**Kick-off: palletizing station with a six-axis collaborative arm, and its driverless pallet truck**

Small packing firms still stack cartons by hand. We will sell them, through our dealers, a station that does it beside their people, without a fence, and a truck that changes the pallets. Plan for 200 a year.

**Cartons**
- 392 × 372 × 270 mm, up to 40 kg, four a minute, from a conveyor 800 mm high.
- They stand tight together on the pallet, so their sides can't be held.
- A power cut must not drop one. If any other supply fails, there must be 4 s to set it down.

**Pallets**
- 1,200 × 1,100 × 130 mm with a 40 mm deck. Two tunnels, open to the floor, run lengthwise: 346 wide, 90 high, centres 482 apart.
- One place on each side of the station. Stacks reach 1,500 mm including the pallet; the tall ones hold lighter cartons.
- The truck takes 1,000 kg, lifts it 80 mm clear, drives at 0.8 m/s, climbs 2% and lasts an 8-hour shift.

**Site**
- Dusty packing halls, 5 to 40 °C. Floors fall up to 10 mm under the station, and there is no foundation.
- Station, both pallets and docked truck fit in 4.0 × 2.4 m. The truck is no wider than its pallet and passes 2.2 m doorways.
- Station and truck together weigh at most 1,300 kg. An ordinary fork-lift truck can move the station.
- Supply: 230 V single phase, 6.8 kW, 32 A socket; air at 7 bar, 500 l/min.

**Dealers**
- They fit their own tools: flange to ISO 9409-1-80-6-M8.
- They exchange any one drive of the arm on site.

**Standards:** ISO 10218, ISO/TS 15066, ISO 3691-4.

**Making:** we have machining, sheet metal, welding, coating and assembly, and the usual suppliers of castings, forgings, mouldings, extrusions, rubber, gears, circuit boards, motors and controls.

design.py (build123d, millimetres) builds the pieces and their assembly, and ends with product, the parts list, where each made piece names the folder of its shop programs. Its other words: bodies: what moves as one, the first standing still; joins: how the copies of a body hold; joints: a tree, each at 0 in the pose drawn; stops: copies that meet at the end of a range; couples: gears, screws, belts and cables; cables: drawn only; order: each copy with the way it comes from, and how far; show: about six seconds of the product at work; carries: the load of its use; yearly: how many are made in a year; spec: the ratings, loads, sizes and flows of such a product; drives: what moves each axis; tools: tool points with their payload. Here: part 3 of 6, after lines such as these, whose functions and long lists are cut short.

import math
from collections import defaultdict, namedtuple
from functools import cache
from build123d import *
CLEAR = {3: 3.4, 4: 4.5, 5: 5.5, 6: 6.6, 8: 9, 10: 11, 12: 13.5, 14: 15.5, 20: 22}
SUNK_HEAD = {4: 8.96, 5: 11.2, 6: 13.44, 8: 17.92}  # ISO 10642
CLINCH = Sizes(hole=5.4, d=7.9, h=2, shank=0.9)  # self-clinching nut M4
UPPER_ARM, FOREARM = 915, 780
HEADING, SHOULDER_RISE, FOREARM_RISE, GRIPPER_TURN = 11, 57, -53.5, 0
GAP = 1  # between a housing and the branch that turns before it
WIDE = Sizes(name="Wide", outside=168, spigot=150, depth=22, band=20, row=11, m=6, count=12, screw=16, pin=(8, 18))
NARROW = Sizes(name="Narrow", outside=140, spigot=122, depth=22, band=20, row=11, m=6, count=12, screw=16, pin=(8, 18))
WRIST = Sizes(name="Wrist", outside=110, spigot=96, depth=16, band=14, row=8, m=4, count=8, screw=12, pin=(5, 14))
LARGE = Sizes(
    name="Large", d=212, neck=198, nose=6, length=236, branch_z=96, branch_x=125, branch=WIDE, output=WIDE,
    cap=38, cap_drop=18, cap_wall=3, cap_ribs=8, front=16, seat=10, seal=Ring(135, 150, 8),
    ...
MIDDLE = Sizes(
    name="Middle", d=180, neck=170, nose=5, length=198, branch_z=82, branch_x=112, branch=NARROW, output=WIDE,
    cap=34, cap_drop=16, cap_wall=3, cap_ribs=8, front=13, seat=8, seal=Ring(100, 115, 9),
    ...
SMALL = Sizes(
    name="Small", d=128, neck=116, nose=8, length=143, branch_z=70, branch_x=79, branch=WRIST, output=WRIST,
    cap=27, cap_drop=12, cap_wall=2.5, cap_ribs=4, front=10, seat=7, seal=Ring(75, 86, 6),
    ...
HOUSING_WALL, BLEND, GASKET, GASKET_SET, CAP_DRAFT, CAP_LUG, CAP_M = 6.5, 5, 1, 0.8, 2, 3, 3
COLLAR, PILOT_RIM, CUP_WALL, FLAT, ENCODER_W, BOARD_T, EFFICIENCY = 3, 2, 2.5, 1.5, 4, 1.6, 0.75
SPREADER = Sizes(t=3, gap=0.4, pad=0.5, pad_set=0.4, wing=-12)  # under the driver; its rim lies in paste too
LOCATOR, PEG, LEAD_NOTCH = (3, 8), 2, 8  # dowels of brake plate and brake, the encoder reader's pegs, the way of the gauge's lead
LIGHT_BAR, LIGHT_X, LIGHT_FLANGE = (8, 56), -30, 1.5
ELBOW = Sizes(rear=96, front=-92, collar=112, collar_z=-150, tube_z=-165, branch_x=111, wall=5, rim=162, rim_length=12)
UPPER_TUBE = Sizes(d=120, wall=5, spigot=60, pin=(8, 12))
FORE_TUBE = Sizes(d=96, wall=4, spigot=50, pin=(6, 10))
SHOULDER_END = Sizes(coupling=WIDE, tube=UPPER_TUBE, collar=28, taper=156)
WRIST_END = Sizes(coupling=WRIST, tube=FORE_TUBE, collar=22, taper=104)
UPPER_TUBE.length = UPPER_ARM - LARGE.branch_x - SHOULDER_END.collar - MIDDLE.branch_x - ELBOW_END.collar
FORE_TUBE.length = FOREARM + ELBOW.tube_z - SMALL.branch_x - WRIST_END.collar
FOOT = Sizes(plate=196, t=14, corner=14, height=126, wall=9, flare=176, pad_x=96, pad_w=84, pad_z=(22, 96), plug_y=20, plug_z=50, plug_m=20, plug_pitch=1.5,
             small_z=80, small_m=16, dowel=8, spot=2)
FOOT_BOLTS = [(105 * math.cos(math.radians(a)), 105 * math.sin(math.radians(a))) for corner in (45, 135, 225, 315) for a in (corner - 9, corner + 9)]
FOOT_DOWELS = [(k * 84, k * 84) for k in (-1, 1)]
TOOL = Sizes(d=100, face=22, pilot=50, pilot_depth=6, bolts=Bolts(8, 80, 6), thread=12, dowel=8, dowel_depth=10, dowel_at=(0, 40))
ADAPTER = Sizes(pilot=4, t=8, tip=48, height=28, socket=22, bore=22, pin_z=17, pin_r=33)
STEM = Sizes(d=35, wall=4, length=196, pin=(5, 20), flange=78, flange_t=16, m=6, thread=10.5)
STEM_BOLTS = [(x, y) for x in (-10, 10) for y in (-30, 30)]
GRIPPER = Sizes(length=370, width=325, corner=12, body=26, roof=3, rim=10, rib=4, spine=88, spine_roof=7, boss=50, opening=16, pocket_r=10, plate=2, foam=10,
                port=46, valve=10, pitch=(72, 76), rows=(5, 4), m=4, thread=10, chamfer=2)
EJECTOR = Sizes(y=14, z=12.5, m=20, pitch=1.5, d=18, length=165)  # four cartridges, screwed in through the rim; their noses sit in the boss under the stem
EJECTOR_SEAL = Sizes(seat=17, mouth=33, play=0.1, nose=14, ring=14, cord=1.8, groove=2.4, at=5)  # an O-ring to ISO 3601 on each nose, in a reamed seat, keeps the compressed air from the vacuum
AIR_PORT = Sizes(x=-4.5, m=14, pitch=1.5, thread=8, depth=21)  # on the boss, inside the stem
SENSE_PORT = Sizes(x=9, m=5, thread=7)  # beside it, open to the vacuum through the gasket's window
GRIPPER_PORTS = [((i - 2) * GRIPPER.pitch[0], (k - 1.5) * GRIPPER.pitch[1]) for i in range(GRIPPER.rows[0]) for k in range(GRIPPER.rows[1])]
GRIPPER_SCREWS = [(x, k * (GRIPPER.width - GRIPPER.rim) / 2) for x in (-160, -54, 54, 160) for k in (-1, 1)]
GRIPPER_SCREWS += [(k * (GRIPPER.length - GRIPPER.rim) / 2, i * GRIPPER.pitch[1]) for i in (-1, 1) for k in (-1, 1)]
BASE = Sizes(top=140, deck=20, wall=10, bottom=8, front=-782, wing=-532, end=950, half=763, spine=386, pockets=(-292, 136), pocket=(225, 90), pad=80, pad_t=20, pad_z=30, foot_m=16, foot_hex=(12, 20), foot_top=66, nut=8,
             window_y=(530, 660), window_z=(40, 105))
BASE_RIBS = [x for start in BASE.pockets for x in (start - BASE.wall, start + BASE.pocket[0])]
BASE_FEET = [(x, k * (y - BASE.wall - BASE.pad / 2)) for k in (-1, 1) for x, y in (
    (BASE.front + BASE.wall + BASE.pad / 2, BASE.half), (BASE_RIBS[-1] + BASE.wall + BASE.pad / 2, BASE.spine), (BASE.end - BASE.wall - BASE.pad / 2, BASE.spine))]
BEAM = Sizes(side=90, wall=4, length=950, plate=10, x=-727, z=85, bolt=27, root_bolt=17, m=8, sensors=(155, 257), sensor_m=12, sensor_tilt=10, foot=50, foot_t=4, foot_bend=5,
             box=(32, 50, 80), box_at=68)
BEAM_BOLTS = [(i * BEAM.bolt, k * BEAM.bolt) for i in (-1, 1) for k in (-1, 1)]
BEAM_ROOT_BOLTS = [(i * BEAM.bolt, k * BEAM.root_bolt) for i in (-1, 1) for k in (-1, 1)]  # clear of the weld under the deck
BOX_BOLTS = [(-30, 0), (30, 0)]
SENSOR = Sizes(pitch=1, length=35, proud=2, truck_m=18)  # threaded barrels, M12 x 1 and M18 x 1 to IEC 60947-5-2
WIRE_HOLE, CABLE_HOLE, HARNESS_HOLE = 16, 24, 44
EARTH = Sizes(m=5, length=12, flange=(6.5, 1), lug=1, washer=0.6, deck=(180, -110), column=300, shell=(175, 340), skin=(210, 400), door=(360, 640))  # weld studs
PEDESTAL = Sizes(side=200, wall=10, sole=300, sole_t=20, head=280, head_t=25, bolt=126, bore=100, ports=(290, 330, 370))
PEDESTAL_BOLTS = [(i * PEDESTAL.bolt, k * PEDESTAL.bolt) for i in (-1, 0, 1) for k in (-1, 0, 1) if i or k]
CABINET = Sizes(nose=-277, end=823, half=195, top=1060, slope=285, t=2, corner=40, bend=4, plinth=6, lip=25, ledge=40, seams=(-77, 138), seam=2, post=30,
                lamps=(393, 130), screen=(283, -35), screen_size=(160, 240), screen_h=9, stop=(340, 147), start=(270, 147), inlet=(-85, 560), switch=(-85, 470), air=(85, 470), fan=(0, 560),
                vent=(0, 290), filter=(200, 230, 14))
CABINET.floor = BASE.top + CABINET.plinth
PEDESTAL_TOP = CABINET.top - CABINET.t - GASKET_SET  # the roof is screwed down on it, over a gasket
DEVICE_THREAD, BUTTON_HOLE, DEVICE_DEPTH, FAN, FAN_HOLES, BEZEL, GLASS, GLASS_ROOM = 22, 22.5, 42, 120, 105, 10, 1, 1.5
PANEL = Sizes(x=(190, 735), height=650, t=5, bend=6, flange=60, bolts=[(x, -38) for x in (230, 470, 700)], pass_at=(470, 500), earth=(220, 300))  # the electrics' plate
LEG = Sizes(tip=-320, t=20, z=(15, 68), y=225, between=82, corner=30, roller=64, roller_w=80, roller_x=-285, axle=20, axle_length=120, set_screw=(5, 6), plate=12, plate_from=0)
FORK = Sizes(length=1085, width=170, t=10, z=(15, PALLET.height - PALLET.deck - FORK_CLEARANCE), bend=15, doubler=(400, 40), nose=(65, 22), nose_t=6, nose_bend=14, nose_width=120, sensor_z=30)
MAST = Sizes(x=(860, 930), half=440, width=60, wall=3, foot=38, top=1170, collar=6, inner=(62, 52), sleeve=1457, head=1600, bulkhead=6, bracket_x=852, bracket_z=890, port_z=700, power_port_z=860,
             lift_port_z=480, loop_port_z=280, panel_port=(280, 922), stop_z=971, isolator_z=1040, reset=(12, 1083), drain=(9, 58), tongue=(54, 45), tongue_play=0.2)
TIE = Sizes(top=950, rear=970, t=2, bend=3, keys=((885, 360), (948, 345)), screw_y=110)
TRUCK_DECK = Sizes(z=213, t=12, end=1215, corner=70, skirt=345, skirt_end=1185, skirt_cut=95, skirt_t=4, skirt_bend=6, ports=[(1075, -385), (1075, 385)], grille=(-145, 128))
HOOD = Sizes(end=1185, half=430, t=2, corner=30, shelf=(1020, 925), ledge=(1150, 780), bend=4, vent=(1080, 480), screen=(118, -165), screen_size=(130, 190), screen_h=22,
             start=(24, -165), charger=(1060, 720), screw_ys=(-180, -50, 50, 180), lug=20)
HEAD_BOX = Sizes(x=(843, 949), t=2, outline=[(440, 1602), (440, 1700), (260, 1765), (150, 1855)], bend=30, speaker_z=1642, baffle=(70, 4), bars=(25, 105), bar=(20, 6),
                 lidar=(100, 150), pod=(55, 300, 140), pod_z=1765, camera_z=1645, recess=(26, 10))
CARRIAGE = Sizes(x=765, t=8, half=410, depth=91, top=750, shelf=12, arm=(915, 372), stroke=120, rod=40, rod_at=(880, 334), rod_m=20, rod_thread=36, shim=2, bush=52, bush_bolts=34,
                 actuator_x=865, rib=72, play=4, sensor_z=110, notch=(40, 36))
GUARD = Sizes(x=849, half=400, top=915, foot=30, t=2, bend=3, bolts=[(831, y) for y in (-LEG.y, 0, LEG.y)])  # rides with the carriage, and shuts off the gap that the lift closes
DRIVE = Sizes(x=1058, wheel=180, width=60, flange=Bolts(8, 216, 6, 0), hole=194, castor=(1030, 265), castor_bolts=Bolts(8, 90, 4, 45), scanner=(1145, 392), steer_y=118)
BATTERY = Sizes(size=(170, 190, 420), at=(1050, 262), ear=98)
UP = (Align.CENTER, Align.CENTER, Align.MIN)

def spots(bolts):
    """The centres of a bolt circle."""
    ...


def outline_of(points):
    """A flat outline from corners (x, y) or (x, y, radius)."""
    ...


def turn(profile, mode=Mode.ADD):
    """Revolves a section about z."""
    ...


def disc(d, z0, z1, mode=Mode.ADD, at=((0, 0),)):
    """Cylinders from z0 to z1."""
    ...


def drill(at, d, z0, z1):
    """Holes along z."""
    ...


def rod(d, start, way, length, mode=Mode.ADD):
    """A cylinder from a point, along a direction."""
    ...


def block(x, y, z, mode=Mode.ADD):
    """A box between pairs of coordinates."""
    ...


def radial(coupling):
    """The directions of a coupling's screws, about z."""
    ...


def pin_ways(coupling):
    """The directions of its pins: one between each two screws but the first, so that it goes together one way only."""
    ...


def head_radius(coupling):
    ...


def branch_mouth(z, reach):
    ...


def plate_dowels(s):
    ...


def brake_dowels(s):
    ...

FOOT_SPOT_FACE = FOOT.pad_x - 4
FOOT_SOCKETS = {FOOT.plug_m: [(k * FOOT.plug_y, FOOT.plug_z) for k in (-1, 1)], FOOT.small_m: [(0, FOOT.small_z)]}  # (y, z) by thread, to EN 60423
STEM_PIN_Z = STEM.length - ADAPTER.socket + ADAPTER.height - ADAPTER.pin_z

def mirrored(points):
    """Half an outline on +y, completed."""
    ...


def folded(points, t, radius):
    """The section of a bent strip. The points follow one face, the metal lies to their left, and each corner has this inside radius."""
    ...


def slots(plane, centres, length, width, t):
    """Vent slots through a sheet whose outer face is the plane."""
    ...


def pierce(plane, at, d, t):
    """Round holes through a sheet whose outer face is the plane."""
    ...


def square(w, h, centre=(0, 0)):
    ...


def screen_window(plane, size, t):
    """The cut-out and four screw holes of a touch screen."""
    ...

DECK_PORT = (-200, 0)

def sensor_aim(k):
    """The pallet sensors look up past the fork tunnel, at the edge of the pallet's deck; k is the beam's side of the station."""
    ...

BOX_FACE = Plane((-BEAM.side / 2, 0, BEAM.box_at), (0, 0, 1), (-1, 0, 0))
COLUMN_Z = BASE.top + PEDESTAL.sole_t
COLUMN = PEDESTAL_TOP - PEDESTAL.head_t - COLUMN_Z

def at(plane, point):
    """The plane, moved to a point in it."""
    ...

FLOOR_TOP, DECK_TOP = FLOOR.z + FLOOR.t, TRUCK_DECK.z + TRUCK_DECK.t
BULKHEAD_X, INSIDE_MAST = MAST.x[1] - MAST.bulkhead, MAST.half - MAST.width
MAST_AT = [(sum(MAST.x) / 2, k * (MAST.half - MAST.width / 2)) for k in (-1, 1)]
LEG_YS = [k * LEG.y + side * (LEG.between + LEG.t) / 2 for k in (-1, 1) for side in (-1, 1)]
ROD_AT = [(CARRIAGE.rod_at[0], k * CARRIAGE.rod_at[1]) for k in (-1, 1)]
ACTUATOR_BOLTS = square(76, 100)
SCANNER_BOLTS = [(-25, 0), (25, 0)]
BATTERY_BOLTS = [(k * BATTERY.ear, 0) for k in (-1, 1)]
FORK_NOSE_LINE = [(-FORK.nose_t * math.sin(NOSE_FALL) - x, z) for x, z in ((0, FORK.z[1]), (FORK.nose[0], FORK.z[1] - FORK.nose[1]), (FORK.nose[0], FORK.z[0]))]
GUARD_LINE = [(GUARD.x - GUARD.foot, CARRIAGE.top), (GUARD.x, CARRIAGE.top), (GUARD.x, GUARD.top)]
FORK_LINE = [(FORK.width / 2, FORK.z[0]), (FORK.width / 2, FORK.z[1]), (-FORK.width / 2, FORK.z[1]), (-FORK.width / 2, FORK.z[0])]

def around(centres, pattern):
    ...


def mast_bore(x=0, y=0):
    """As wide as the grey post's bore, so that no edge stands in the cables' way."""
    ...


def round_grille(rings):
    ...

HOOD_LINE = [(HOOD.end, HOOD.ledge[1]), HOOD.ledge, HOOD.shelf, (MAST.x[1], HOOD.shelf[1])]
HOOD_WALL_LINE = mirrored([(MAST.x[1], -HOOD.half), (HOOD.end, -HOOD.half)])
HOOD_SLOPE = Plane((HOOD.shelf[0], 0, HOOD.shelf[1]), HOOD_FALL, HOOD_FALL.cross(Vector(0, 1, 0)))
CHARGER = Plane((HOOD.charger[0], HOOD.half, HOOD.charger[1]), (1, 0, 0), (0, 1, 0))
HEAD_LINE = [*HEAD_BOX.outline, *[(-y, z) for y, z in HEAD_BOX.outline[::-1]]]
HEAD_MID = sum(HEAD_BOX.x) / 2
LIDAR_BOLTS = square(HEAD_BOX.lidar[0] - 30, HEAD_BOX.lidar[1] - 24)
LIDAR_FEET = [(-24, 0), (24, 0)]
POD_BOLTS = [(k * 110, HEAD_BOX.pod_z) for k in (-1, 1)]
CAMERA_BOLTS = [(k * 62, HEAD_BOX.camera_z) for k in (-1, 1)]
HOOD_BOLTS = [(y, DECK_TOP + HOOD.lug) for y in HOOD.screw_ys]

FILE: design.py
HEAD_INSIDE = HEAD_BOX.x[1] - HEAD_BOX.x[0] - 2 * HEAD_BOX.t
STRAP_BOLTS, SPEAKER_BOLTS = [(-40, 0), (40, 0)], [(-24, -24), (24, 24)]
SPEAKER_FACES = [Plane((HEAD_MID, k * HEAD_BOX.outline[0][0], HEAD_BOX.speaker_z), (1, 0, 0), (0, k, 0)) for k in (-1, 1)]


@cache
def make_hood_top():
    h = HOOD
    with BuildPart() as top:
        extrude(Plane.XZ * folded(HOOD_LINE, h.t, h.bend), h.half, both=True)
        fillet(top.edges().filter_by(Axis.Z).group_by(Axis.X)[-1], h.corner)
        block((MAST.x[1], TIE.rear - 6), (-INSIDE_MAST + 10, INSIDE_MAST - 10), (h.shelf[1] - h.t, h.shelf[1]), Mode.SUBTRACT)
        pierce(HOOD_SLOPE, [h.start], BUTTON_HOLE, h.t)
        screen_window(at(HOOD_SLOPE, h.screen), h.screen_size, h.t)
    return top.part


@cache
def make_hood_wall():
    h, x = HOOD, MAST.x[1]
    with BuildPart() as wall:
        extrude(Plane.XY.offset(DECK_TOP) * folded(HOOD_WALL_LINE, h.t, h.corner - h.t), h.shelf[1] - DECK_TOP)
        extrude(Plane.XZ * folded(HOOD_LINE, h.t, h.bend), h.half, both=True, mode=Mode.SUBTRACT)
        extrude(Plane.XZ * outline_of([(h.end, h.ledge[1] - 1), (h.ledge[0] - 0.4, h.ledge[1] - 1, h.bend + 1), (h.shelf[0] - 0.4, h.shelf[1] - 1, h.bend + 1), (x, h.shelf[1] - 1), (x, 1000), (h.end, 1000)]),
                h.half, both=True, mode=Mode.SUBTRACT)
        for k in (-1, 1):
            side = Plane((0, k * h.half, 0), (1, 0, 0), (0, k, 0))
            pierce(side, [(h.vent[0] + 11 * column, -k * (h.vent[1] + 11 * row)) for column in range(-4, 5) for row in range(-10, 11)], 6, h.t)
        pierce(Plane.YZ.offset(h.end), HOOD_BOLTS, CLEAR[5], h.t)
        pierce(CHARGER, [(0, 0)], BUTTON_HOLE, h.t)
    return wall.part


def bar_faces():
    """Where the head's cover is screwed down, on its steep flanks."""
    faces = []
    for k in (-1, 1):
        low, high = (Vector(HEAD_MID, k * y, z) for y, z in HEAD_BOX.outline[2:])
        fall = (low - high).normalized()
        faces += [Plane(high + fall * along, (1, 0, 0), Vector(k, 0, 0).cross(fall)) for along in HEAD_BOX.bars]
    return faces


@cache
def make_head_bar():
    with BuildPart() as bar:
        Box(HEAD_INSIDE, *HEAD_BOX.bar, align=UP)
        drill(STRAP_BOLTS, 4, 0, HEAD_BOX.bar[1])
    return bar.part


@cache
def make_speaker_baffle():
    with BuildPart() as baffle:
        Box(HEAD_INSIDE, *HEAD_BOX.baffle, align=UP)
        drill([(0, 0)], 54, 0, HEAD_BOX.baffle[1])
        drill(STRAP_BOLTS + SPEAKER_BOLTS, 4, 0, HEAD_BOX.baffle[1])
    return baffle.part


@cache
def make_speaker():
    with BuildPart() as speaker:
        extrude(outline_of([(*p, 6) for p in square(60, 60)]), -4)
        turn([(0, -4), (56, -4), (36, -16), (36, -28), (0, -28)])
        turn([(0, 0), (52, 0), (16, -10), (0, -10)], Mode.SUBTRACT)
        drill(SPEAKER_BOLTS, CLEAR[4], -4, 0)
    return speaker.part


@cache
def make_head_strap():
    h = HEAD_BOX
    with BuildPart() as strap:
        extrude(Plane.YZ.offset(h.x[0]) * folded(HEAD_LINE, h.t, h.bend), h.x[1] - h.x[0])
        for face in SPEAKER_FACES:
            pierce(face, round_grille(3), 6, h.t)
        for face in SPEAKER_FACES + bar_faces():
            pierce(face, STRAP_BOLTS, CLEAR[4], h.t)
        top = Plane((HEAD_MID, 0, h.outline[-1][1]))
        pierce(top, LIDAR_BOLTS, CLINCH.hole, h.t)
        pierce(top, [(0, 0)], CABLE_HOLE, h.t)
    return strap.part


@cache
def make_head_cheek(rear):
    h = HEAD_BOX
    with BuildPart() as cheek:
        extrude(outline_of([HEAD_LINE[0], *[(*p, h.bend + h.t * (abs(p[0]) != h.outline[2][0])) for p in HEAD_LINE[1:-1]], HEAD_LINE[-1]]), h.t)
        extrude(folded(HEAD_LINE, h.t, h.bend), h.t, mode=Mode.SUBTRACT)
        for bolts in (POD_BOLTS, CAMERA_BOLTS) if rear else (CAMERA_BOLTS,):
            drill(bolts, CLINCH.hole, 0, h.t)
            drill([(0, bolts[0][1])], CABLE_HOLE, 0, h.t)
    return cheek.part


@cache
def make_head_floor():
    h = HEAD_BOX
    with BuildPart() as floor:
        block(h.x, (-MAST.half, MAST.half), (0, h.t))
        for post in MAST_AT:
            extrude(mast_bore(*post), h.t, mode=Mode.SUBTRACT)
    return floor.part


def plug_recess():
    drill([(0, 0)], HEAD_BOX.recess[0], 0, HEAD_BOX.recess[1])


@cache
def make_lidar():
    w, length = HEAD_BOX.lidar
    with BuildPart() as lidar:
        turn([(0, 0), (72, 0), (72, 18), (60, 22), (60, 38), (66, 38), (66, 50, 4), (0, 50)])
        block((-10, 10), (-length / 2 + 8, 0), (0, 14))
        drill(LIDAR_FEET, 4, 0, 9)
        plug_recess()
    return lidar.part


@cache
def make_lidar_plate():
    with BuildPart() as plate:
        extrude(outline_of([(*p, 5) for p in square(*HEAD_BOX.lidar)]), MAST.collar)
        drill(LIDAR_BOLTS + LIDAR_FEET, CLEAR[4], 0, MAST.collar)
        with Locations(LIDAR_FEET):
            Cone(SUNK_HEAD[4] / 2, CLEAR[4] / 2, (SUNK_HEAD[4] - CLEAR[4]) / 2, align=UP, mode=Mode.SUBTRACT)
        disc(CABLE_HOLE, 0, MAST.collar, Mode.SUBTRACT)
    return plate.part


@cache
def make_signal_pod():
    """Warning lamps in one case; z points away from the head."""
    depth, width, height = HEAD_BOX.pod
    with BuildPart() as pod:
        extrude(outline_of([(*p, 25) for p in square(width, height)]), depth, taper=18)
        drill([(y, 0) for y, _ in POD_BOLTS], CLEAR[4], 0, 4)
        drill([(y, 0) for y, _ in POD_BOLTS], 10, 4, depth)
        plug_recess()
    return pod.part


@cache
def make_camera():
    with BuildPart() as camera:
        block((-70, 70), (-17, 17), (0, 4))
        extrude(Plane.YZ * outline_of([(-17, 4), (22, 4), (28, 30, 5), (-20, 92, 5), (-56, 64, 5)]), 50, both=True)
        drill([(y, 0) for y, _ in CAMERA_BOLTS], CLEAR[4], 0, 4)
        plug_recess()
    return camera.part


@cache
def make_scanner():
    """Hangs under the deck by its case; its window looks out low down."""
    with BuildPart() as scanner:
        extrude(outline_of([(-160, -42, 10), (46, -42, 36), (46, 42, 36), (-160, 42, 10)]), -70)
        turn([(0, -70), (74, -70), (62, -112), (0, -112)])
        drill(SCANNER_BOLTS, 6, -12, 0)
        for k in (-1, 1):  # the windows of its display
            add(slots(Plane((-135, k * 42, -60), (1, 0, 0), (0, k, 0)), [(0, 0)], 26, 8, 6), mode=Mode.SUBTRACT)
    return scanner.part


# ---------------------------------------------------------------- Pallet truck: lift and running gear


def bush_bolts():
    return [(0, k * CARRIAGE.bush_bolts) for k in (-1, 1)]


@cache
def make_fork():
    with BuildPart() as fork:
        extrude(Plane.YZ * folded(FORK_LINE, FORK.t, FORK.bend), -FORK.length)
    return fork.part


FORK_TIP = Plane((FORK_NOSE_LINE[-1][0], 0, FORK.sensor_z), (0, 1, 0), (-1, 0, 0))


@cache
def make_fork_nose():
    """Leads the fork under the pallet's deck, and bears the tip sensor"""
    with BuildPart() as nose:
        extrude(Plane.XZ * folded(FORK_NOSE_LINE, FORK.nose_t, FORK.nose_bend), FORK.nose_width / 2, both=True)
        pierce(FORK_TIP, [(0, 0)], SENSOR.truck_m, FORK.nose_t)
    return nose.part


@cache
def make_fork_doubler():
    """Doubles a flange toward the fork's root"""
    (length, height), x, z = FORK.doubler, CARRIAGE.x, FORK.z[0]
    with BuildPart() as doubler:
        extrude(outline_of([(x - length, z), (x, z), (x, z + height), (x - length + 2 * height, z + height), (x - length, z + FORK.t)]), FORK.t)
    return doubler.part


@cache
def make_backrest():
    c, half = CARRIAGE, LEG.between / 2 + LEG.t + CARRIAGE.play
    with BuildPart() as back:
        block((-c.half, c.half), (FORK.z[0], c.top), (0, c.t))
        for k in (-1, 1):
            block((k * LEG.y - half, k * LEG.y + half), (FORK.z[0], FORK.z[1] - FORK.t), (0, c.t), Mode.SUBTRACT)
            block(sorted((k * (LEG.y + FORK.width / 2 + FORK.t), k * c.half)), (FORK.z[0], LEG.z[1]), (0, c.t), Mode.SUBTRACT)
            drill([(k * LEG.y, c.sensor_z)], SENSOR.truck_m, 0, c.t)
    return back.part


@cache
def make_carriage_side():
    c = CARRIAGE
    with BuildPart() as side:
        block((c.x + c.t, c.x + c.depth), (LEG.z[1] + c.shelf, c.top - c.shelf), (0, c.t))
        block((c.x + c.depth - c.notch[0], c.x + c.depth), (c.top - c.shelf - c.notch[1], c.top), (0, c.t), Mode.SUBTRACT)
        drill([(c.x + 68, 167)], 22, 0, c.t)
        drill([(c.x + 32, c.top - z) for z in (24, 44)], c.t, 0, c.t)
    return side.part


@cache
def make_carriage_rib():
    """Stands over a fork's flange and heel"""
    c = CARRIAGE
    with BuildPart() as rib:
        block((c.x + c.t, c.x + c.t + c.rib), (LEG.z[1] + c.shelf, c.top - c.shelf), (0, FORK.t))
    return rib.part


@cache
def make_fork_heel():
    """Leads the push of a fork's flange and its doubler into the lower shelf"""
    x, (low, high) = CARRIAGE.x + CARRIAGE.t, (FORK.z[0], LEG.z[1])
    with BuildPart() as heel:
        extrude(outline_of([(x, low), (x + 30, low), (x + CARRIAGE.rib, high - 18), (x + CARRIAGE.rib, high), (x, high)]), 2 * FORK.t)
    return heel.part


@cache
def make_carriage_shelf(upper):
    c = CARRIAGE
    with BuildPart() as shelf:
        extrude(outline_of(mirrored([(c.x + c.t, c.half), (c.x + c.depth, c.half), (c.x + c.depth, c.arm[1] + 5), (c.arm[0] + 4, c.arm[1] + 5, 8)])), c.shelf)
        for y in LEG_YS:
            block((MAST.x[0] - LEG.corner - 2, MAST.x[1]), (y - LEG.t / 2 - c.play, y + LEG.t / 2 + c.play), (0, c.shelf), Mode.SUBTRACT)
        drill(ROD_AT, c.bush + 0.5, 0, c.shelf)
        drill(around(ROD_AT, bush_bolts()), 6, 0, c.shelf)
        if upper:
            drill([(c.actuator_x, 0)], CLEAR[12], 0, c.shelf)
            drill(GUARD.bolts, 6, 0, c.shelf)
        else:
            for y in (-LEG.y, LEG.y):  # for the tip sensors' cables
                block((c.x, c.x + 36), (y - 24, y + 24), (0, c.shelf), Mode.SUBTRACT)
            block((c.actuator_x - 55, c.arm[0] + 4), (-70, 70), (0, c.shelf), Mode.SUBTRACT)
    return shelf.part


@cache
def make_bush():
    c = CARRIAGE
    with BuildPart() as bush:
        with BuildSketch():
            SlotOverall(2 * c.bush_bolts + 18, c.bush + 6, 90)
        extrude(amount=6)
        disc(c.bush, -24, 20)
        disc(c.rod + 0.08, -24, 20, Mode.SUBTRACT)
        drill(bush_bolts(), CLEAR[6], 0, 6)
    return bush.part


@cache
def make_lift_guard():
    with BuildPart() as guard:
        extrude(Plane.XZ * folded(GUARD_LINE, GUARD.t, GUARD.bend), GUARD.half, both=True)
        fillet(guard.edges().filter_by(Axis.X).group_by(Axis.Z)[-1], 10)
        drill(GUARD.bolts, CLEAR[6], CARRIAGE.top, CARRIAGE.top + GUARD.t)
    return guard.part


@cache
def make_rod_shim():
    """A pack that is made up to suit the welded chassis."""
    with BuildPart() as shim:
        disc(36, 0, CARRIAGE.shim)
        disc(25, 0, CARRIAGE.shim, Mode.SUBTRACT)
    return shim.part


ROD_LENGTH = MAST.bracket_z - FLOOR_TOP - CARRIAGE.shim


@cache
def make_guide_rod():
    with BuildPart() as guide:
        turn([(0, 0), (CARRIAGE.rod, 0, 1), (CARRIAGE.rod, ROD_LENGTH, 1), (0, ROD_LENGTH)])
        disc(CARRIAGE.rod_m, 0, CARRIAGE.rod_thread, Mode.SUBTRACT)
        disc(CARRIAGE.rod_m, ROD_LENGTH - CARRIAGE.rod_thread, ROD_LENGTH, Mode.SUBTRACT)
    return guide.part


RAM_TOP = CARRIAGE.top - CARRIAGE.shelf - FLOOR_TOP


@cache
def make_actuator_case():
    with BuildPart() as case:
        extrude(outline_of([(*p, 8) for p in square(96, 120)]), 12)
        extrude(outline_of([(*p, 10) for p in square(80, 80)]), 600)
        disc(40.08, 330, 600, Mode.SUBTRACT)
        drill(ACTUATOR_BOLTS, CLEAR[8], 0, 12)
    return case.part


@cache
def make_actuator_ram():
    with BuildPart() as ram:
        disc(40, 330, RAM_TOP)
        disc(12, RAM_TOP - 28, RAM_TOP, Mode.SUBTRACT)
    return ram.part


@cache
def make_drive_head():
    """The steering bearing's fixed ring on the deck, with the steering motor."""
    with BuildPart() as head:
        turn([(150.1, DECK_TOP), (236, DECK_TOP), (236, DECK_TOP + 10), (176, DECK_TOP + 10), (176, DECK_TOP + 50), (150.1, DECK_TOP + 50)])
        block((-35, 35), (80, 150), (DECK_TOP + 30, DECK_TOP + 50))
        disc(64, DECK_TOP + 50, DECK_TOP + 210, at=[(0, DRIVE.steer_y)])
        drill(spots(DRIVE.flange), CLEAR[8], DECK_TOP, DECK_TOP + 10)
    return head.part


@cache
def make_drive_gearbox():
    """Turns in the ring: traction motor above, bevel gear and the wheel's axle below."""
    r, w = DRIVE.wheel / 2, DRIVE.width / 2
    with BuildPart() as gearbox:
        turn([(0, 190), (160, 190), (160, DECK_TOP), (150, DECK_TOP), (150, DECK_TOP + 50), (164, DECK_TOP + 50), (164, DECK_TOP + 60), (130, DECK_TOP + 60), (130, DECK_TOP + 280, 8), (0, DECK_TOP + 280)])
        block((-40, 40), (w + 0.2, w + 36), (r - 35, 195))
        rod(40, (0, -w - 0.2, r), (0, 1, 0), 2 * w + 10)
        rod(52, (0, -w - 6, r), (0, 1, 0), 5.8)
    return gearbox.part


@cache
def make_drive_wheel():
    with BuildPart() as wheel:
        turn([(40.06, -DRIVE.width / 2), (DRIVE.wheel, -DRIVE.width / 2, 5), (DRIVE.wheel, DRIVE.width / 2, 5), (40.06, DRIVE.width / 2)])
    return wheel.part


@cache
def make_castor_plate():
    z = TRUCK_DECK.z
    with BuildPart() as plate:
        turn([(0, z), (108, z), (108, z - 6), (60, z - 6), (60, z - 50), (30.06, z - 50), (30.06, z - 10), (0, z - 10)])
        drill(spots(DRIVE.castor_bolts), CLEAR[8], z - 6, z)
    return plate.part


@cache
def make_castor_swivel():
    """Sprung fork and wheel; the wheel turns on its axle, and is drawn with the fork"""
    z = TRUCK_DECK.z - 50
    with BuildPart() as swivel:
        turn([(0, z + 38), (30, z + 38), (30, z), (60, z), (60, 90), (0, 90)])
        for y in (-22, 17):
            block((-28, 28), (y, y + 5), (28, 95))
        rod(80, (16, -16, 40), (0, 1, 0), 32)
        rod(12, (16, -22, 40), (0, 1, 0), 44)
    return swivel.part


@cache
def make_battery():
    w, length, h = BATTERY.size
    with BuildPart() as battery:
        extrude(outline_of([(*p, 8) for p in square(w, length)]), h)
        block((-BATTERY.ear - 11, BATTERY.ear + 11), (-20, 20), (0, 4))
        disc(16, h, h + 12, at=[(-40, 0), (40, 0)])
        drill(BATTERY_BOLTS, CLEAR[8], 0, 4)
    return battery.part


# ---------------------------------------------------------------- Where each copy stands, and how it goes in

X, Y, Z = Vector(1, 0, 0), Vector(0, 1, 0), Vector(0, 0, 1)
FLIP, HERE, LUG_MOUTH = Rot(180, 0, 0), Location(), Pos(16, 0, 2.5)
places, bodies, lugs, joins, joints, stops, couples, drives, cables = defaultdict(list), defaultdict(list, station=[]), {}, [], [], [], [], [], []


def frame(origin, x, z):
    return Plane(origin, x_dir=x, z_dir=z).location


def point(where, x=0, y=0, z=0):
    return [round(v, 3) for v in (where * Pos(x, y, z)).position]


def way_of(where, x=0, y=0, z=1):
    return [round(v, 6) for v in ((where * Pos(x, y, z)).position - where.position).normalized()]


def put(piece, where, body="station"):
    """Places a copy, and gives its name."""
    places[piece].append(where)
    bodies[body].append(f"{piece}-{len(places[piece])}")
    return bodies[body][-1]


def step(names, way=None, travel=0):
    names = [names] if isinstance(names, str) else list(names)
    return {"put": names} if way is None else {"put": names, "from": list(way), "travel": travel}


def group(name, steps, way=None, travel=0):
    """Built aside, then put in as one."""
    return [{"group": name, "steps": steps}, step("@" + name, way, travel)]


def screws(kind, m, length, where, pattern, z, body="station", under=False, travel=30):
    """Screws whose heads bear on z; under: they are driven from below."""
    names = [put(f"{kind} M{m}x{length}", where * Pos(x, y, z) * (FLIP if under else HERE), body) for x, y in pattern]
    return step(names, way_of(where, z=-1 if under else 1), length + travel)


def join(how, first, *others):
    joins.extend([first, other, how] for other in others)


def stock_length(least):
    """The next screw length that is sold."""
    return next(n for n in (6, 8, 10, 12, 14, 16, 20, *range(25, 105, 5)) if n >= least)


def spring_pin(size, where, body, holder):
    """Pressed in along the frame's z."""
    pin = put("Spring pin {}x{}".format(*size), where, body)
    join("press", pin, holder)
    return step(pin, way_of(where, z=-1), size[1] + 10)


def close_coupling(c, mouth, body, socket, band=None):
    """Presses in a coupling's pins, drives its screws and stretches the band over them."""
    steps = [spring_pin(c.pin, mouth * frame(way * head_radius(c) - Z * c.row, Z, -way), body, socket) for way in pin_ways(c)]
    steps += [screws("Sunk screw", c.m, c.screw, mouth * frame(way * head_radius(c) - Z * c.row, Z, way), [(0, 0)], 0, body, travel=10) for way in radial(c)]
    return [*steps, {"put": [put(band or f"{c.name} band", mouth * Pos(0, 0, -c.band), body)], "in_place": "opened"}]  # a closed ring, stretched on


def close_cap(s, where, body):
    seat, rear = where * Pos(0, 0, GASKET_SET), way_of(where)
    steps = [step(put(f"{s.name} gasket", where, body), rear, 80)]
    cap = put(f"{s.name} cap", seat, body)
    if s is SMALL:
        bar = put("Light bar", seat * Pos(LIGHT_X, 0, s.cap - s.cap_wall - LIGHT_FLANGE), body)
        join("glue", bar, cap)
        steps += group(cap, [step(cap), step(bar, way_of(where, z=-1), 40)], rear, 80)
    else:
        steps.append(step(cap, rear, 80))
    return [*steps, screws("Screw", CAP_M, stock_length(2 * CAP_M + CAP_LUG), seat, spots(s.cap_bolts), CAP_LUG, body)]


def build_joint(name, s, case, output, case_body, out_body, limits, carries_case, flange=None):
    """One joint: case is the frame of its housing, output that of its flange. Gives the steps that build it."""
    n, rotor_body, rear, front = s.name, f"{name} rotor", way_of(case), way_of(case, z=-1)

    def fixed(piece, z=0):
        return put(f"{n} {piece}", case * Pos(0, 0, z), case_body)

    def slow(piece, z=0):
        return put(f"{n} {piece}", output * Pos(0, 0, z), out_body)

    def fast(piece, z=0):
        return put(f"{n} {piece}", case * Pos(0, 0, z), rotor_body)

    inner, outer, shaft, cup, spline = slow("main bearing inner ring"), fixed("main bearing outer ring"), slow("hollow shaft"), slow("flexspline"), fixed("circular spline")
    torque_ring, gauge, carrier, stator = fixed("torque ring"), fixed("gauge bridge"), fixed("stator carrier"), fixed("stator")
    cam, rotor_shaft, rotor, brake_disc = fast("wave generator"), fast("rotor shaft"), fast("rotor"), fast("brake disc")
    small = [(slow("shaft bearing inner ring", z), fast("shaft bearing outer ring", z)) for z in (s.z_spline, s.z_spline + s.small.width)]
    big = fast("cam bearing inner ring", s.z_big), fixed("cam bearing outer ring", s.z_big)
    inner_seal, output_seal = put(f"{n} grease seal", case * Pos(0, 0, s.z_carrier + s.lip) * FLIP, case_body), fixed("output seal")
    motor_ring, output_ring = fast("motor encoder ring", s.z_motor_ring), slow("output encoder ring", s.z_output_ring)
    housing, kind, brake_plate = fixed("housing"), "Small" if s is SMALL else "Large", fixed("brake plate", s.z_plate)
    board, pad = put(f"{kind} driver", case * Pos(0, 0, s.z_board), case_body), put(f"{kind} thermal pad", case * Pos(0, 0, s.z_spreader + SPREADER.t), case_body)
    dowels = [[put("Dowel {}x{}".format(*LOCATOR), case * Pos(x, y, z - LOCATOR[1] / 2), case_body) for x, y in pattern] for pattern, z in ((plate_dowels(s), s.z_plate), (brake_dowels(s), s.z_brake))]
    join("press", shaft, inner, output_ring, *[pair[0] for pair in small])  # the encoder's rings stop on shoulders, and come off with a puller
    join("press", rotor_shaft, motor_ring)
    join("press", cam, big[0])
    join("press", carrier, inner_seal)
    join("press", housing, output_seal)
    join("press", brake_plate, *dowels[0], *dowels[1])
    join("glue", carrier, stator, big[1])  # slow retaining compound, which sets once the cam has found its centre
    join("glue", cam, *[pair[1] for pair in small])
    join("glue", rotor_shaft, rotor)
    join("glue", torque_ring, gauge)
    ring, far = s.ring_bolts.m, s.length
    motor = [  # built up on the cam, whose face lies on the press's anvil for bearing and encoder ring
        step(cam), *group(f"{name} stator", [step(carrier), step(inner_seal, front, 20), step(big, rear, 90), step(stator, rear, 90)], rear, far),
        *group(f"{name} rotor", [step(rotor_shaft), step(rotor, rear, 100)], rear, far),
        screws("Screw", s.rotor_bolts.m, stock_length(s.z_step - s.z_hub + 5), case, spots(s.rotor_bolts), s.z_step, rotor_body, travel=60),
        *group(f"{name} brake plate", [step(brake_plate), step(dowels[0], front, 10), step(dowels[1], rear, 10)], rear, 60),
        screws("Screw", s.ties.m, stock_length(s.plate + 1.7 * s.ties.m), case, spots(s.ties), s.z_brake, case_body, travel=50),
        step([fixed("brake body"), brake_disc], rear, 60),
        screws("Screw", s.brake_m, s.brake_screw, case, spots(s.brake_bolts), s.z_back, case_body), step(motor_ring, rear, 30)]
    cartridge = [
        step([inner, outer]), step(shaft, front, far), step(cup, rear, far),
        screws("Screw", s.cup_bolts.m, stock_length(s.boss_t + 1.25 * s.cup_bolts.m), output, spots(s.cup_bolts), s.z_cup + s.boss_t, out_body, travel=far),
        *[step(pair, rear, far) for pair in small],
        *group(f"{name} torque sensor", [step(torque_ring), step(gauge, way_of(case, 1, 0, 0), 60)], rear, far), step(spline, rear, far),
        *group(f"{name} motor", motor, rear, far),
        screws("Screw", ring, stock_length(s.carrier + s.spline + ring), case, spots(s.spline_bolts), s.z_carrier + s.carrier, case_body, travel=far),
        step(output_ring, rear, 30), step(fixed("encoder reader"), rear, 30), screws("Screw", 3, 10, case, s.reader_holes, s.z_back + 4, case_body),
        step([put(f"Standoff M3x{s.standoff}", case * Pos(x, y, s.z_back), case_body) for x, y in spots(s.post_bolts)], rear, 30),
        step(fixed("heat spreader", s.z_spreader), rear, 30), step(pad, rear, 30), step(board, rear, 30), screws("Screw", 3, 10, case, spots(s.post_bolts), s.z_board + BOARD_T, case_body)]
    steps = [
        step(housing), *group(f"{name} cartridge", cartridge, rear, far),
        screws("Screw", ring, stock_length(s.z_cup - 0.5), case, spots(s.ring_bolts), ring + 0.5, case_body, under=True),
        step(output_seal, front, 30), step(put(flange or f"{n} output flange", output, out_body), front, 40),
        screws("Screw", s.out_bolts.m, stock_length(s.floor + s.front + 1 + 1.5 * s.out_bolts.m), output, spots(s.out_bolts), -s.floor, out_body, under=True)]
    on, moves = (out_body, case_body) if carries_case else (case_body, out_body)
    joints.append({"name": name, "type": "hinge", "on": on, "moves": moves, "at": point(case, z=s.front), "axis": rear, "range": limits})
    joints.append({"name": rotor_body, "type": "hinge", "on": case_body, "moves": rotor_body, "at": point(case, z=s.z_big), "axis": rear})
    couples.append({"follows": rotor_body, "drive": name, "ratio": s.ratio if carries_case else -s.ratio, "between": [cam, cup], "unit": True})
    drives.append({"joint": name, "by": [stator, rotor], "rated": min(s.average, 5 * math.floor(s.motor_nm * s.ratio * EFFICIENCY / 5)), "peak": s.peak, "speed": s.speed, "brake": True})
    return steps


def pin_tube(where, z, tube, body, fitting):
    """Two spring pins across a bonded tube's end, pressed in while the adhesive is wet."""
    return [spring_pin(tube.pin, where * frame((0, side * (tube.d / 2 - 0.2), z), Z, Y * -side), body, fitting) for side in (-1, 1)]


OUT = Vector(-math.cos(math.radians(HEADING)), math.sin(math.radians(HEADING)), 0)
SIDE = Z.cross(OUT)
UPPER_WAY, FORE_WAY = (OUT * math.cos(math.radians(a)) + Z * math.sin(math.radians(a)) for a in (SHOULDER_RISE, FOREARM_RISE))
WRIST_STEP = SMALL.branch_x + GAP + SMALL.branch_z
FOOT_AT = Pos(0, 0, PEDESTAL_TOP)
FOOT_MOUTH = FOOT_AT * Pos(0, 0, FOOT.height)
AXIS_1 = Z * (PEDESTAL_TOP + FOOT.height + GAP + LARGE.branch_z)
AXIS_2 = AXIS_1 + SIDE * (LARGE.branch_x + GAP + LARGE.branch_z)
AXIS_3 = AXIS_2 + UPPER_WAY * UPPER_ARM
ELBOW_CENTRE = AXIS_3 - SIDE * (MIDDLE.branch_z + GAP + ELBOW.branch_x)
AXIS_4 = ELBOW_CENTRE + FORE_WAY * FOREARM
AXIS_5 = AXIS_4 + SIDE * WRIST_STEP
AXIS_6 = AXIS_5 + OUT * WRIST_STEP
SIZE_OF = dict(enumerate((LARGE, LARGE, MIDDLE, SMALL, SMALL, SMALL), 1))
CASE = {k: frame(centre - z * SIZE_OF[k].branch_z, x, z) for k, (centre, x, z) in enumerate(
    [(AXIS_1, SIDE, Z), (AXIS_2, UPPER_WAY, SIDE), (AXIS_3, -UPPER_WAY, SIDE), (AXIS_4, -FORE_WAY, -SIDE), (AXIS_5, -SIDE, -OUT), (AXIS_6, -OUT, Z)], 1)}
MOUTH = {k: CASE[k] * branch_mouth(s.branch_z, s.branch_x).location for k, s in SIZE_OF.items()}
ELBOW_AT = frame(ELBOW_CENTRE, SIDE, -FORE_WAY)
ELBOW_MOUTH = ELBOW_AT * branch_mouth(0, ELBOW.branch_x).location
OUTPUT = {k: mouth * Pos(0, 0, GAP) for k, mouth in {1: FOOT_MOUTH, 2: MOUTH[1], 3: ELBOW_MOUTH, 4: MOUTH[5], 5: MOUTH[6]}.items()}
OUTPUT[6] = Pos(CASE[6].position) * Rot(0, 0, GRIPPER_TURN)
TOOL_FACE = OUTPUT[6] * Pos(0, 0, -TOOL.face)
STEM_AT = TOOL_FACE * Pos(0, 0, ADAPTER.socket - ADAPTER.height - STEM.length)
GRIPPER_AT = STEM_AT * Pos(0, 0, -3 - GRIPPER.body)
VALVES_AT = GRIPPER_AT * Pos(0, 0, -GASKET_SET)
PAD_FACE = VALVES_AT * Pos(0, 0, -GRIPPER.plate - GRIPPER.foam)

LINKS = ["station", "shoulder", "upper arm", "forearm", "wrist 1", "wrist 2", "tool"]


def build_gripper():
    g, body = GRIPPER, "tool"
    adapter, stem, flange = put("Gripper adapter", TOOL_FACE, body), put("Stem", STEM_AT, body), put("Stem flange", STEM_AT * Pos(0, 0, -3), body)
    plate, foam = put("Valve plate", VALVES_AT * Pos(0, 0, -g.plate), body), put("Foam pad", PAD_FACE, body)
    valves = [put("Check valve", VALVES_AT * Pos(x, y, 0), body) for x, y in GRIPPER_PORTS]
    pins = [spring_pin(STEM.pin, STEM_AT * frame((0, side * ADAPTER.pin_r, STEM_PIN_Z), Z, Y * -side), body, adapter) for side in (-1, 1)]
    mouths, ejectors = [GRIPPER_AT * frame((i * g.length / 2, k * EJECTOR.y, EJECTOR.z), Y, X * i) for i in (-1, 1) for k in (-1, 1)], []
    for where in mouths:  # the O-ring goes in greased; the cartridge is set flush with thread lock, which seals the thread too
        ejector, ring = put("Ejector", where, body), put("Ejector O-ring", where * Pos(0, 0, EJECTOR_SEAL.at - EJECTOR.length), body)
        ejectors += group(ejector, [step(ejector), {"put": [ring], "in_place": "opened"}], way_of(where), EJECTOR.length + 10)  # a closed ring, stretched on
    ports = [put(piece, GRIPPER_AT * Pos(port.x, 0, g.body), body) for piece, port in (("Hose fitting", AIR_PORT), ("Vacuum sensor", SENSE_PORT))]
    dowel, carton = put("Dowel 8x16", TOOL_FACE * Pos(*TOOL.dowel_at, -7), body), put("Carton", PAD_FACE, body)
    join("weld", stem, flange)  # TIG fillet
    join("glue", stem, adapter)
    join("glue", plate, foam, *valves)
    join("press", dowel, "Tool flange-1")
    return [
        step(dowel, -Z, 30),
        *group("stem", [step(stem), step(flange, -Z, 20), step(adapter, Z, 40), *pins], -Z, 40),
        *[screws("Screw", TOOL.bolts.m, 16, TOOL_FACE, [spot], -ADAPTER.t, body, under=True) for spot in spots(TOOL.bolts)],
        *group("gripper body", [step(put("Gripper body", GRIPPER_AT, body)), *ejectors, step(ports, Z, 20)], -Z, 40),
        screws("Screw", STEM.m, 16, GRIPPER_AT, STEM_BOLTS, g.body - g.spine_roof, body, under=True),  # with thread sealant
        *group("valve plate", [step(plate), step(valves, Z, 20), step(put("Gripper gasket", VALVES_AT, body), Z, 20)], -Z, 30),
        screws("Button screw", g.m, 10, VALVES_AT, GRIPPER_SCREWS, -g.plate, body, under=True),
        step(foam, -Z, 30), step(carton, -Z, 30)]


def build_arm():
    """The ranges are the joints' own; the controller's safe zones keep the links off the cabinet and off each other."""

    def joint(k, limits, flange=None):
        case_body, out_body = (LINKS[k], LINKS[k - 1]) if k < 3 else (LINKS[k - 1], LINKS[k])
        return build_joint(f"J{k}", SIZE_OF[k], CASE[k], OUTPUT[k], case_body, out_body, limits, k < 3, flange)

    def into(mouth, sign=1):
        return way_of(mouth, z=sign), 40

    dowels = [put("Dowel 8x20", FOOT_AT * Pos(x, y, -10)) for x, y in FOOT_DOWELS]
    join("press", "Pedestal head-1", *dowels)
    steps = [step(dowels, Z, 30), step(put("Foot", FOOT_AT), Z, 40), screws("Screw", 12, 35, FOOT_AT, FOOT_BOLTS, FOOT.t - FOOT.spot, travel=100),
             step([put(piece, FOOT_AT * across(FOOT_SPOT_FACE, y, z)) for piece, sockets in zip(("Foot connector", "Service socket"), FOOT_SOCKETS.values()) for y, z in sockets], X, 30)]
    steps += [*group("J1", joint(1, [-180 + HEADING, 180 + HEADING]), *into(FOOT_MOUTH)), *close_coupling(WIDE, FOOT_MOUTH, "station", "Foot-1", "Foot band")]
    steps += [*group("J2", joint(2, [SHOULDER_RISE - 270, SHOULDER_RISE + 90]), *into(MOUTH[1])), *close_coupling(WIDE, MOUTH[1], "shoulder", "Large housing-1")]

    tube_at = MOUTH[2] * Pos(0, 0, SHOULDER_END.collar)
    tube, lower, upper = put("Upper arm tube", tube_at, "upper arm"), put("Shoulder fitting", MOUTH[2], "upper arm"), put("Elbow fitting", MOUTH[3], "upper arm")
    join("glue", tube, lower, upper)
    link = [step(tube), step(lower, -UPPER_WAY, 80), step(upper, UPPER_WAY, 80), *pin_tube(tube_at, UPPER_TUBE.spigot / 2, UPPER_TUBE, "upper arm", lower),
            *pin_tube(tube_at, UPPER_TUBE.length - UPPER_TUBE.spigot / 2, UPPER_TUBE, "upper arm", upper)]
    steps += [*group("upper arm", link, *into(MOUTH[2])), *close_coupling(WIDE, MOUTH[2], "upper arm", "Large housing-2")]
    bend = SHOULDER_RISE - FOREARM_RISE
    steps += [*group("J3", joint(3, [-160 - bend, 160 - bend]), *into(MOUTH[3], -1)), *close_coupling(NARROW, MOUTH[3], "upper arm", "Middle housing-1")]

    tube_at = MOUTH[4] * Pos(0, 0, WRIST_END.collar)
    tube, elbow, end = put("Forearm tube", tube_at, "forearm"), put("Elbow", ELBOW_AT, "forearm"), put("Wrist fitting", MOUTH[4], "forearm")
    join("glue", tube, elbow, end)
    link = [step(elbow), step(tube, FORE_WAY, 70), step(end, FORE_WAY, 70), *pin_tube(tube_at, FORE_TUBE.spigot / 2, FORE_TUBE, "forearm", end),
            *pin_tube(tube_at, FORE_TUBE.length - FORE_TUBE.spigot / 2, FORE_TUBE, "forearm", elbow)]
    steps += [*group("forearm", link, *into(ELBOW_MOUTH, -1)), *close_coupling(WIDE, ELBOW_MOUTH, "forearm", elbow)]
    for k, limits in ((4, [-180, 180]), (5, [-180, 180]), (6, [-360, 360])):
        steps += [*group(f"J{k}", joint(k, limits, "Tool flange" if k == 6 else None), *into(MOUTH[k], -1)), *close_coupling(WRIST, MOUTH[k], LINKS[k - 1], f"Small housing-{k - 3}")]
    for k, s in SIZE_OF.items():
        steps += close_cap(s, CASE[k] * Pos(0, 0, s.length), LINKS[k if k < 3 else k - 1])
    return [*steps, *close_cap(MIDDLE, ELBOW_AT * Pos(0, 0, ELBOW.rear), "forearm"), *build_gripper()]


def grommet(hole, where, holder, body="station"):
    """Pushed into a cable's hole."""
    name = put(f"Grommet {hole}", where, body)
    join("press", name, holder)
    return step(name, way_of(where), 14)


def clinch(where, pattern, sheet, holder, body="station"):
    """Self-clinching nuts, pressed in behind a sheet whose outer face is the frame's z = 0."""
    nuts = [put("Clinch nut", where * Pos(x, y, -sheet) * FLIP, body) for x, y in pattern]
    join("press", holder, *nuts)
    return step(nuts, way_of(where, z=-1), 6)


def earth(name, where, holder, body="station", path=None):
    """A weld stud on bare metal, then the wire's lug, a toothed washer and a nut; the wire leaves along the frame's x."""
    stud, out, z = put("Earth stud", where, body), way_of(where), EARTH.flange[1]
    join("weld", holder, stud)
    lugs[name] = body, where * Pos(0, 0, z) * LUG_MOUTH
    stack = [put(piece, where * Pos(0, 0, z + lift), body) for piece, lift in (("Cable lug", 0), ("Toothed washer", EARTH.lug), ("Earth nut", EARTH.lug + EARTH.washer))]
    return [step(stud, out, 15), *[{"put": [copy], "path": path} if path else step(copy, out, 15) for copy in stack]]


def upright(y, z=0):
    """A plate drawn in x and height, with its thickness toward -y."""
    return frame((0, y, z), X, -Y)


def across(x, y=0, z=0):
    """A plate drawn in y and height, with its thickness toward +x."""
    return frame((x, y, z), Y, X)


BEAM_AT = [frame((BEAM.x, k * BASE.half, BEAM.z), X, Y * k) for k in (-1, 1)]


def build_base():
    b = BASE
    deck = put("Deck", Pos(0, 0, b.top - b.deck))
    sides = [put("Side wall", upright(y, b.bottom)) for y in (b.wall - b.spine, b.spine)]
    front = put("Front wall", across(b.front, 0, b.bottom))
    wings = [put("Wing wall", across(b.wing - b.wall, k * (b.half + b.spine - b.wall) / 2, b.bottom)) for k in (-1, 1)]
    ends = [put("Wing end", upright(y, b.bottom)) for y in (b.wall - b.half, b.half)]
    ribs = [put("Base rib", across(x, 0, b.bottom)) for x in (*BASE_RIBS, b.end - b.wall)]
    pads = [put("Foot pad", Pos(x, y, b.pad_z)) for x, y in BASE_FEET]
    join("weld", deck, *sides, front, *wings, *ends, *ribs)  # MAG fillets from inside
    for k in (0, 1):
        join("weld", sides[k], wings[k], *ribs, *pads[3 * k + 1:3 * k + 3])
        join("weld", ends[k], front, wings[k], pads[3 * k])
    steps = group("base", [step(deck), step([*sides, front], -Z, 30), step([*wings, *ribs], -Z, 130), step(ends, -Z, 130), step(pads, -Z, 80),
                           step([put("Lock nut", Pos(x, y, b.pad_z - b.nut)) for x, y in BASE_FEET], -Z, 50), step([put("Levelling foot", Pos(x, y, 0)) for x, y in BASE_FEET], -Z, 90),
                           *earth("deck", Pos(*EARTH.deck, b.top), deck)])
    for k, where in zip((-1, 1), BEAM_AT):
        tube_at, out = where * Pos(0, 0, BEAM.plate), Y * k
        tube, box = put("Beam" if k < 0 else "Far beam", tube_at), tube_at * BOX_FACE.location
        plates = [put("Beam root plate", where), put("Beam plate", tube_at * Pos(0, 0, BEAM.length))]
        sensors = [tube_at * frame((BEAM.side / 2, 0, z), Z, sensor_aim(k)) for z in BEAM.sensors]
        join("weld", tube, *plates)
        end = BEAM.length + 2 * BEAM.plate + BEAM.foot_t
        beam = [step(tube), step(plates[0], -out, 20), step(plates[1], out, 20),
                step(put("Beam foot", Pos(BEAM.x, k * (b.half + end - BEAM.foot_t), 0) * Rot(0, 0, 90 - 90 * k)), out, 20),
                screws("Button screw", BEAM.m, 12, where, BEAM_BOLTS, end),
                step([put("Pallet sensor", place) for place in sensors], way_of(sensors[0]), 50),  # set with thread locker
                step(put("Sensor box", box), -X, 20), screws("Screw", 4, 8, box, BOX_BOLTS, 4)]
        through_hand_hole = [[0, -140 * k, 0], [0, 0, -10], [-130, 0, 0]]
        steps += [*group(f"beam {k}", beam, out, 30), {"put": screws("Screw", BEAM.m, 20, where, BEAM_ROOT_BOLTS, -b.wall, under=True)["put"], "path": through_hand_hole},
                  grommet(CABLE_HOLE, where * Pos(0, 0, -b.wall) * FLIP, ends[k > 0])]
    sole, column, head = put("Pedestal sole", Pos(0, 0, b.top)), put("Column", Pos(0, 0, COLUMN_Z)), put("Pedestal head", Pos(0, 0, COLUMN_Z + COLUMN))
    join("weld", column, sole, head)
    return [*steps, *group("pedestal", [step(sole), step(column, Z, 30), step(head, Z, 30), *earth("column", upright(-PEDESTAL.side / 2, COLUMN_Z + EARTH.column), column)], Z, 30),
            *[{"put": screws("Screw", 12, 35, HERE, half, COLUMN_Z)["put"], "path": [[0, 0, 60], [200 * k, 0, 0]]} for k, half in ((-1, PEDESTAL_BOLTS[:4]), (1, PEDESTAL_BOLTS[4:]))],
            step(put("Roof gasket", FOOT_AT), Z, 10),
            grommet(HARNESS_HOLE, Pos(*DECK_PORT, b.top), deck), *[grommet(CABLE_HOLE, across(PEDESTAL.side / 2, 0, COLUMN_Z + z), column) for z in PEDESTAL.ports]]


def unit_frame(u):
    return frame((u.x, u.side * PANEL.t / 2, u.z), X * -u.side, Y * u.side)


def fit_screen(piece, plane, size, height, body="station"):
    where = plane.location
    unit = put(piece, where, body), put(f"{piece} glass", where * Pos(0, 0, height - GLASS), body)
    return [step(unit, way_of(where), 50), screws("Screw", 4, 8, where, square(size[0] - 14, size[1] - 14), -CABINET.t, body, under=True)]


def fit_device(piece, where, body="station", sheet=CABINET.t, more=()):
    """A panel device: its nut is run on from behind."""
    return [step([put(piece, where, body), *more], way_of(where), 60), step(put("Panel nut", where * Pos(0, 0, -sheet), body), way_of(where, z=-1), 2 * DEVICE_DEPTH)]


def behind_skin(k, depth, t):
    """A plate of thickness t that begins so deep under the cabinet's side k."""
    return upright(k * (CABINET.half - depth) + t * (k < 0))
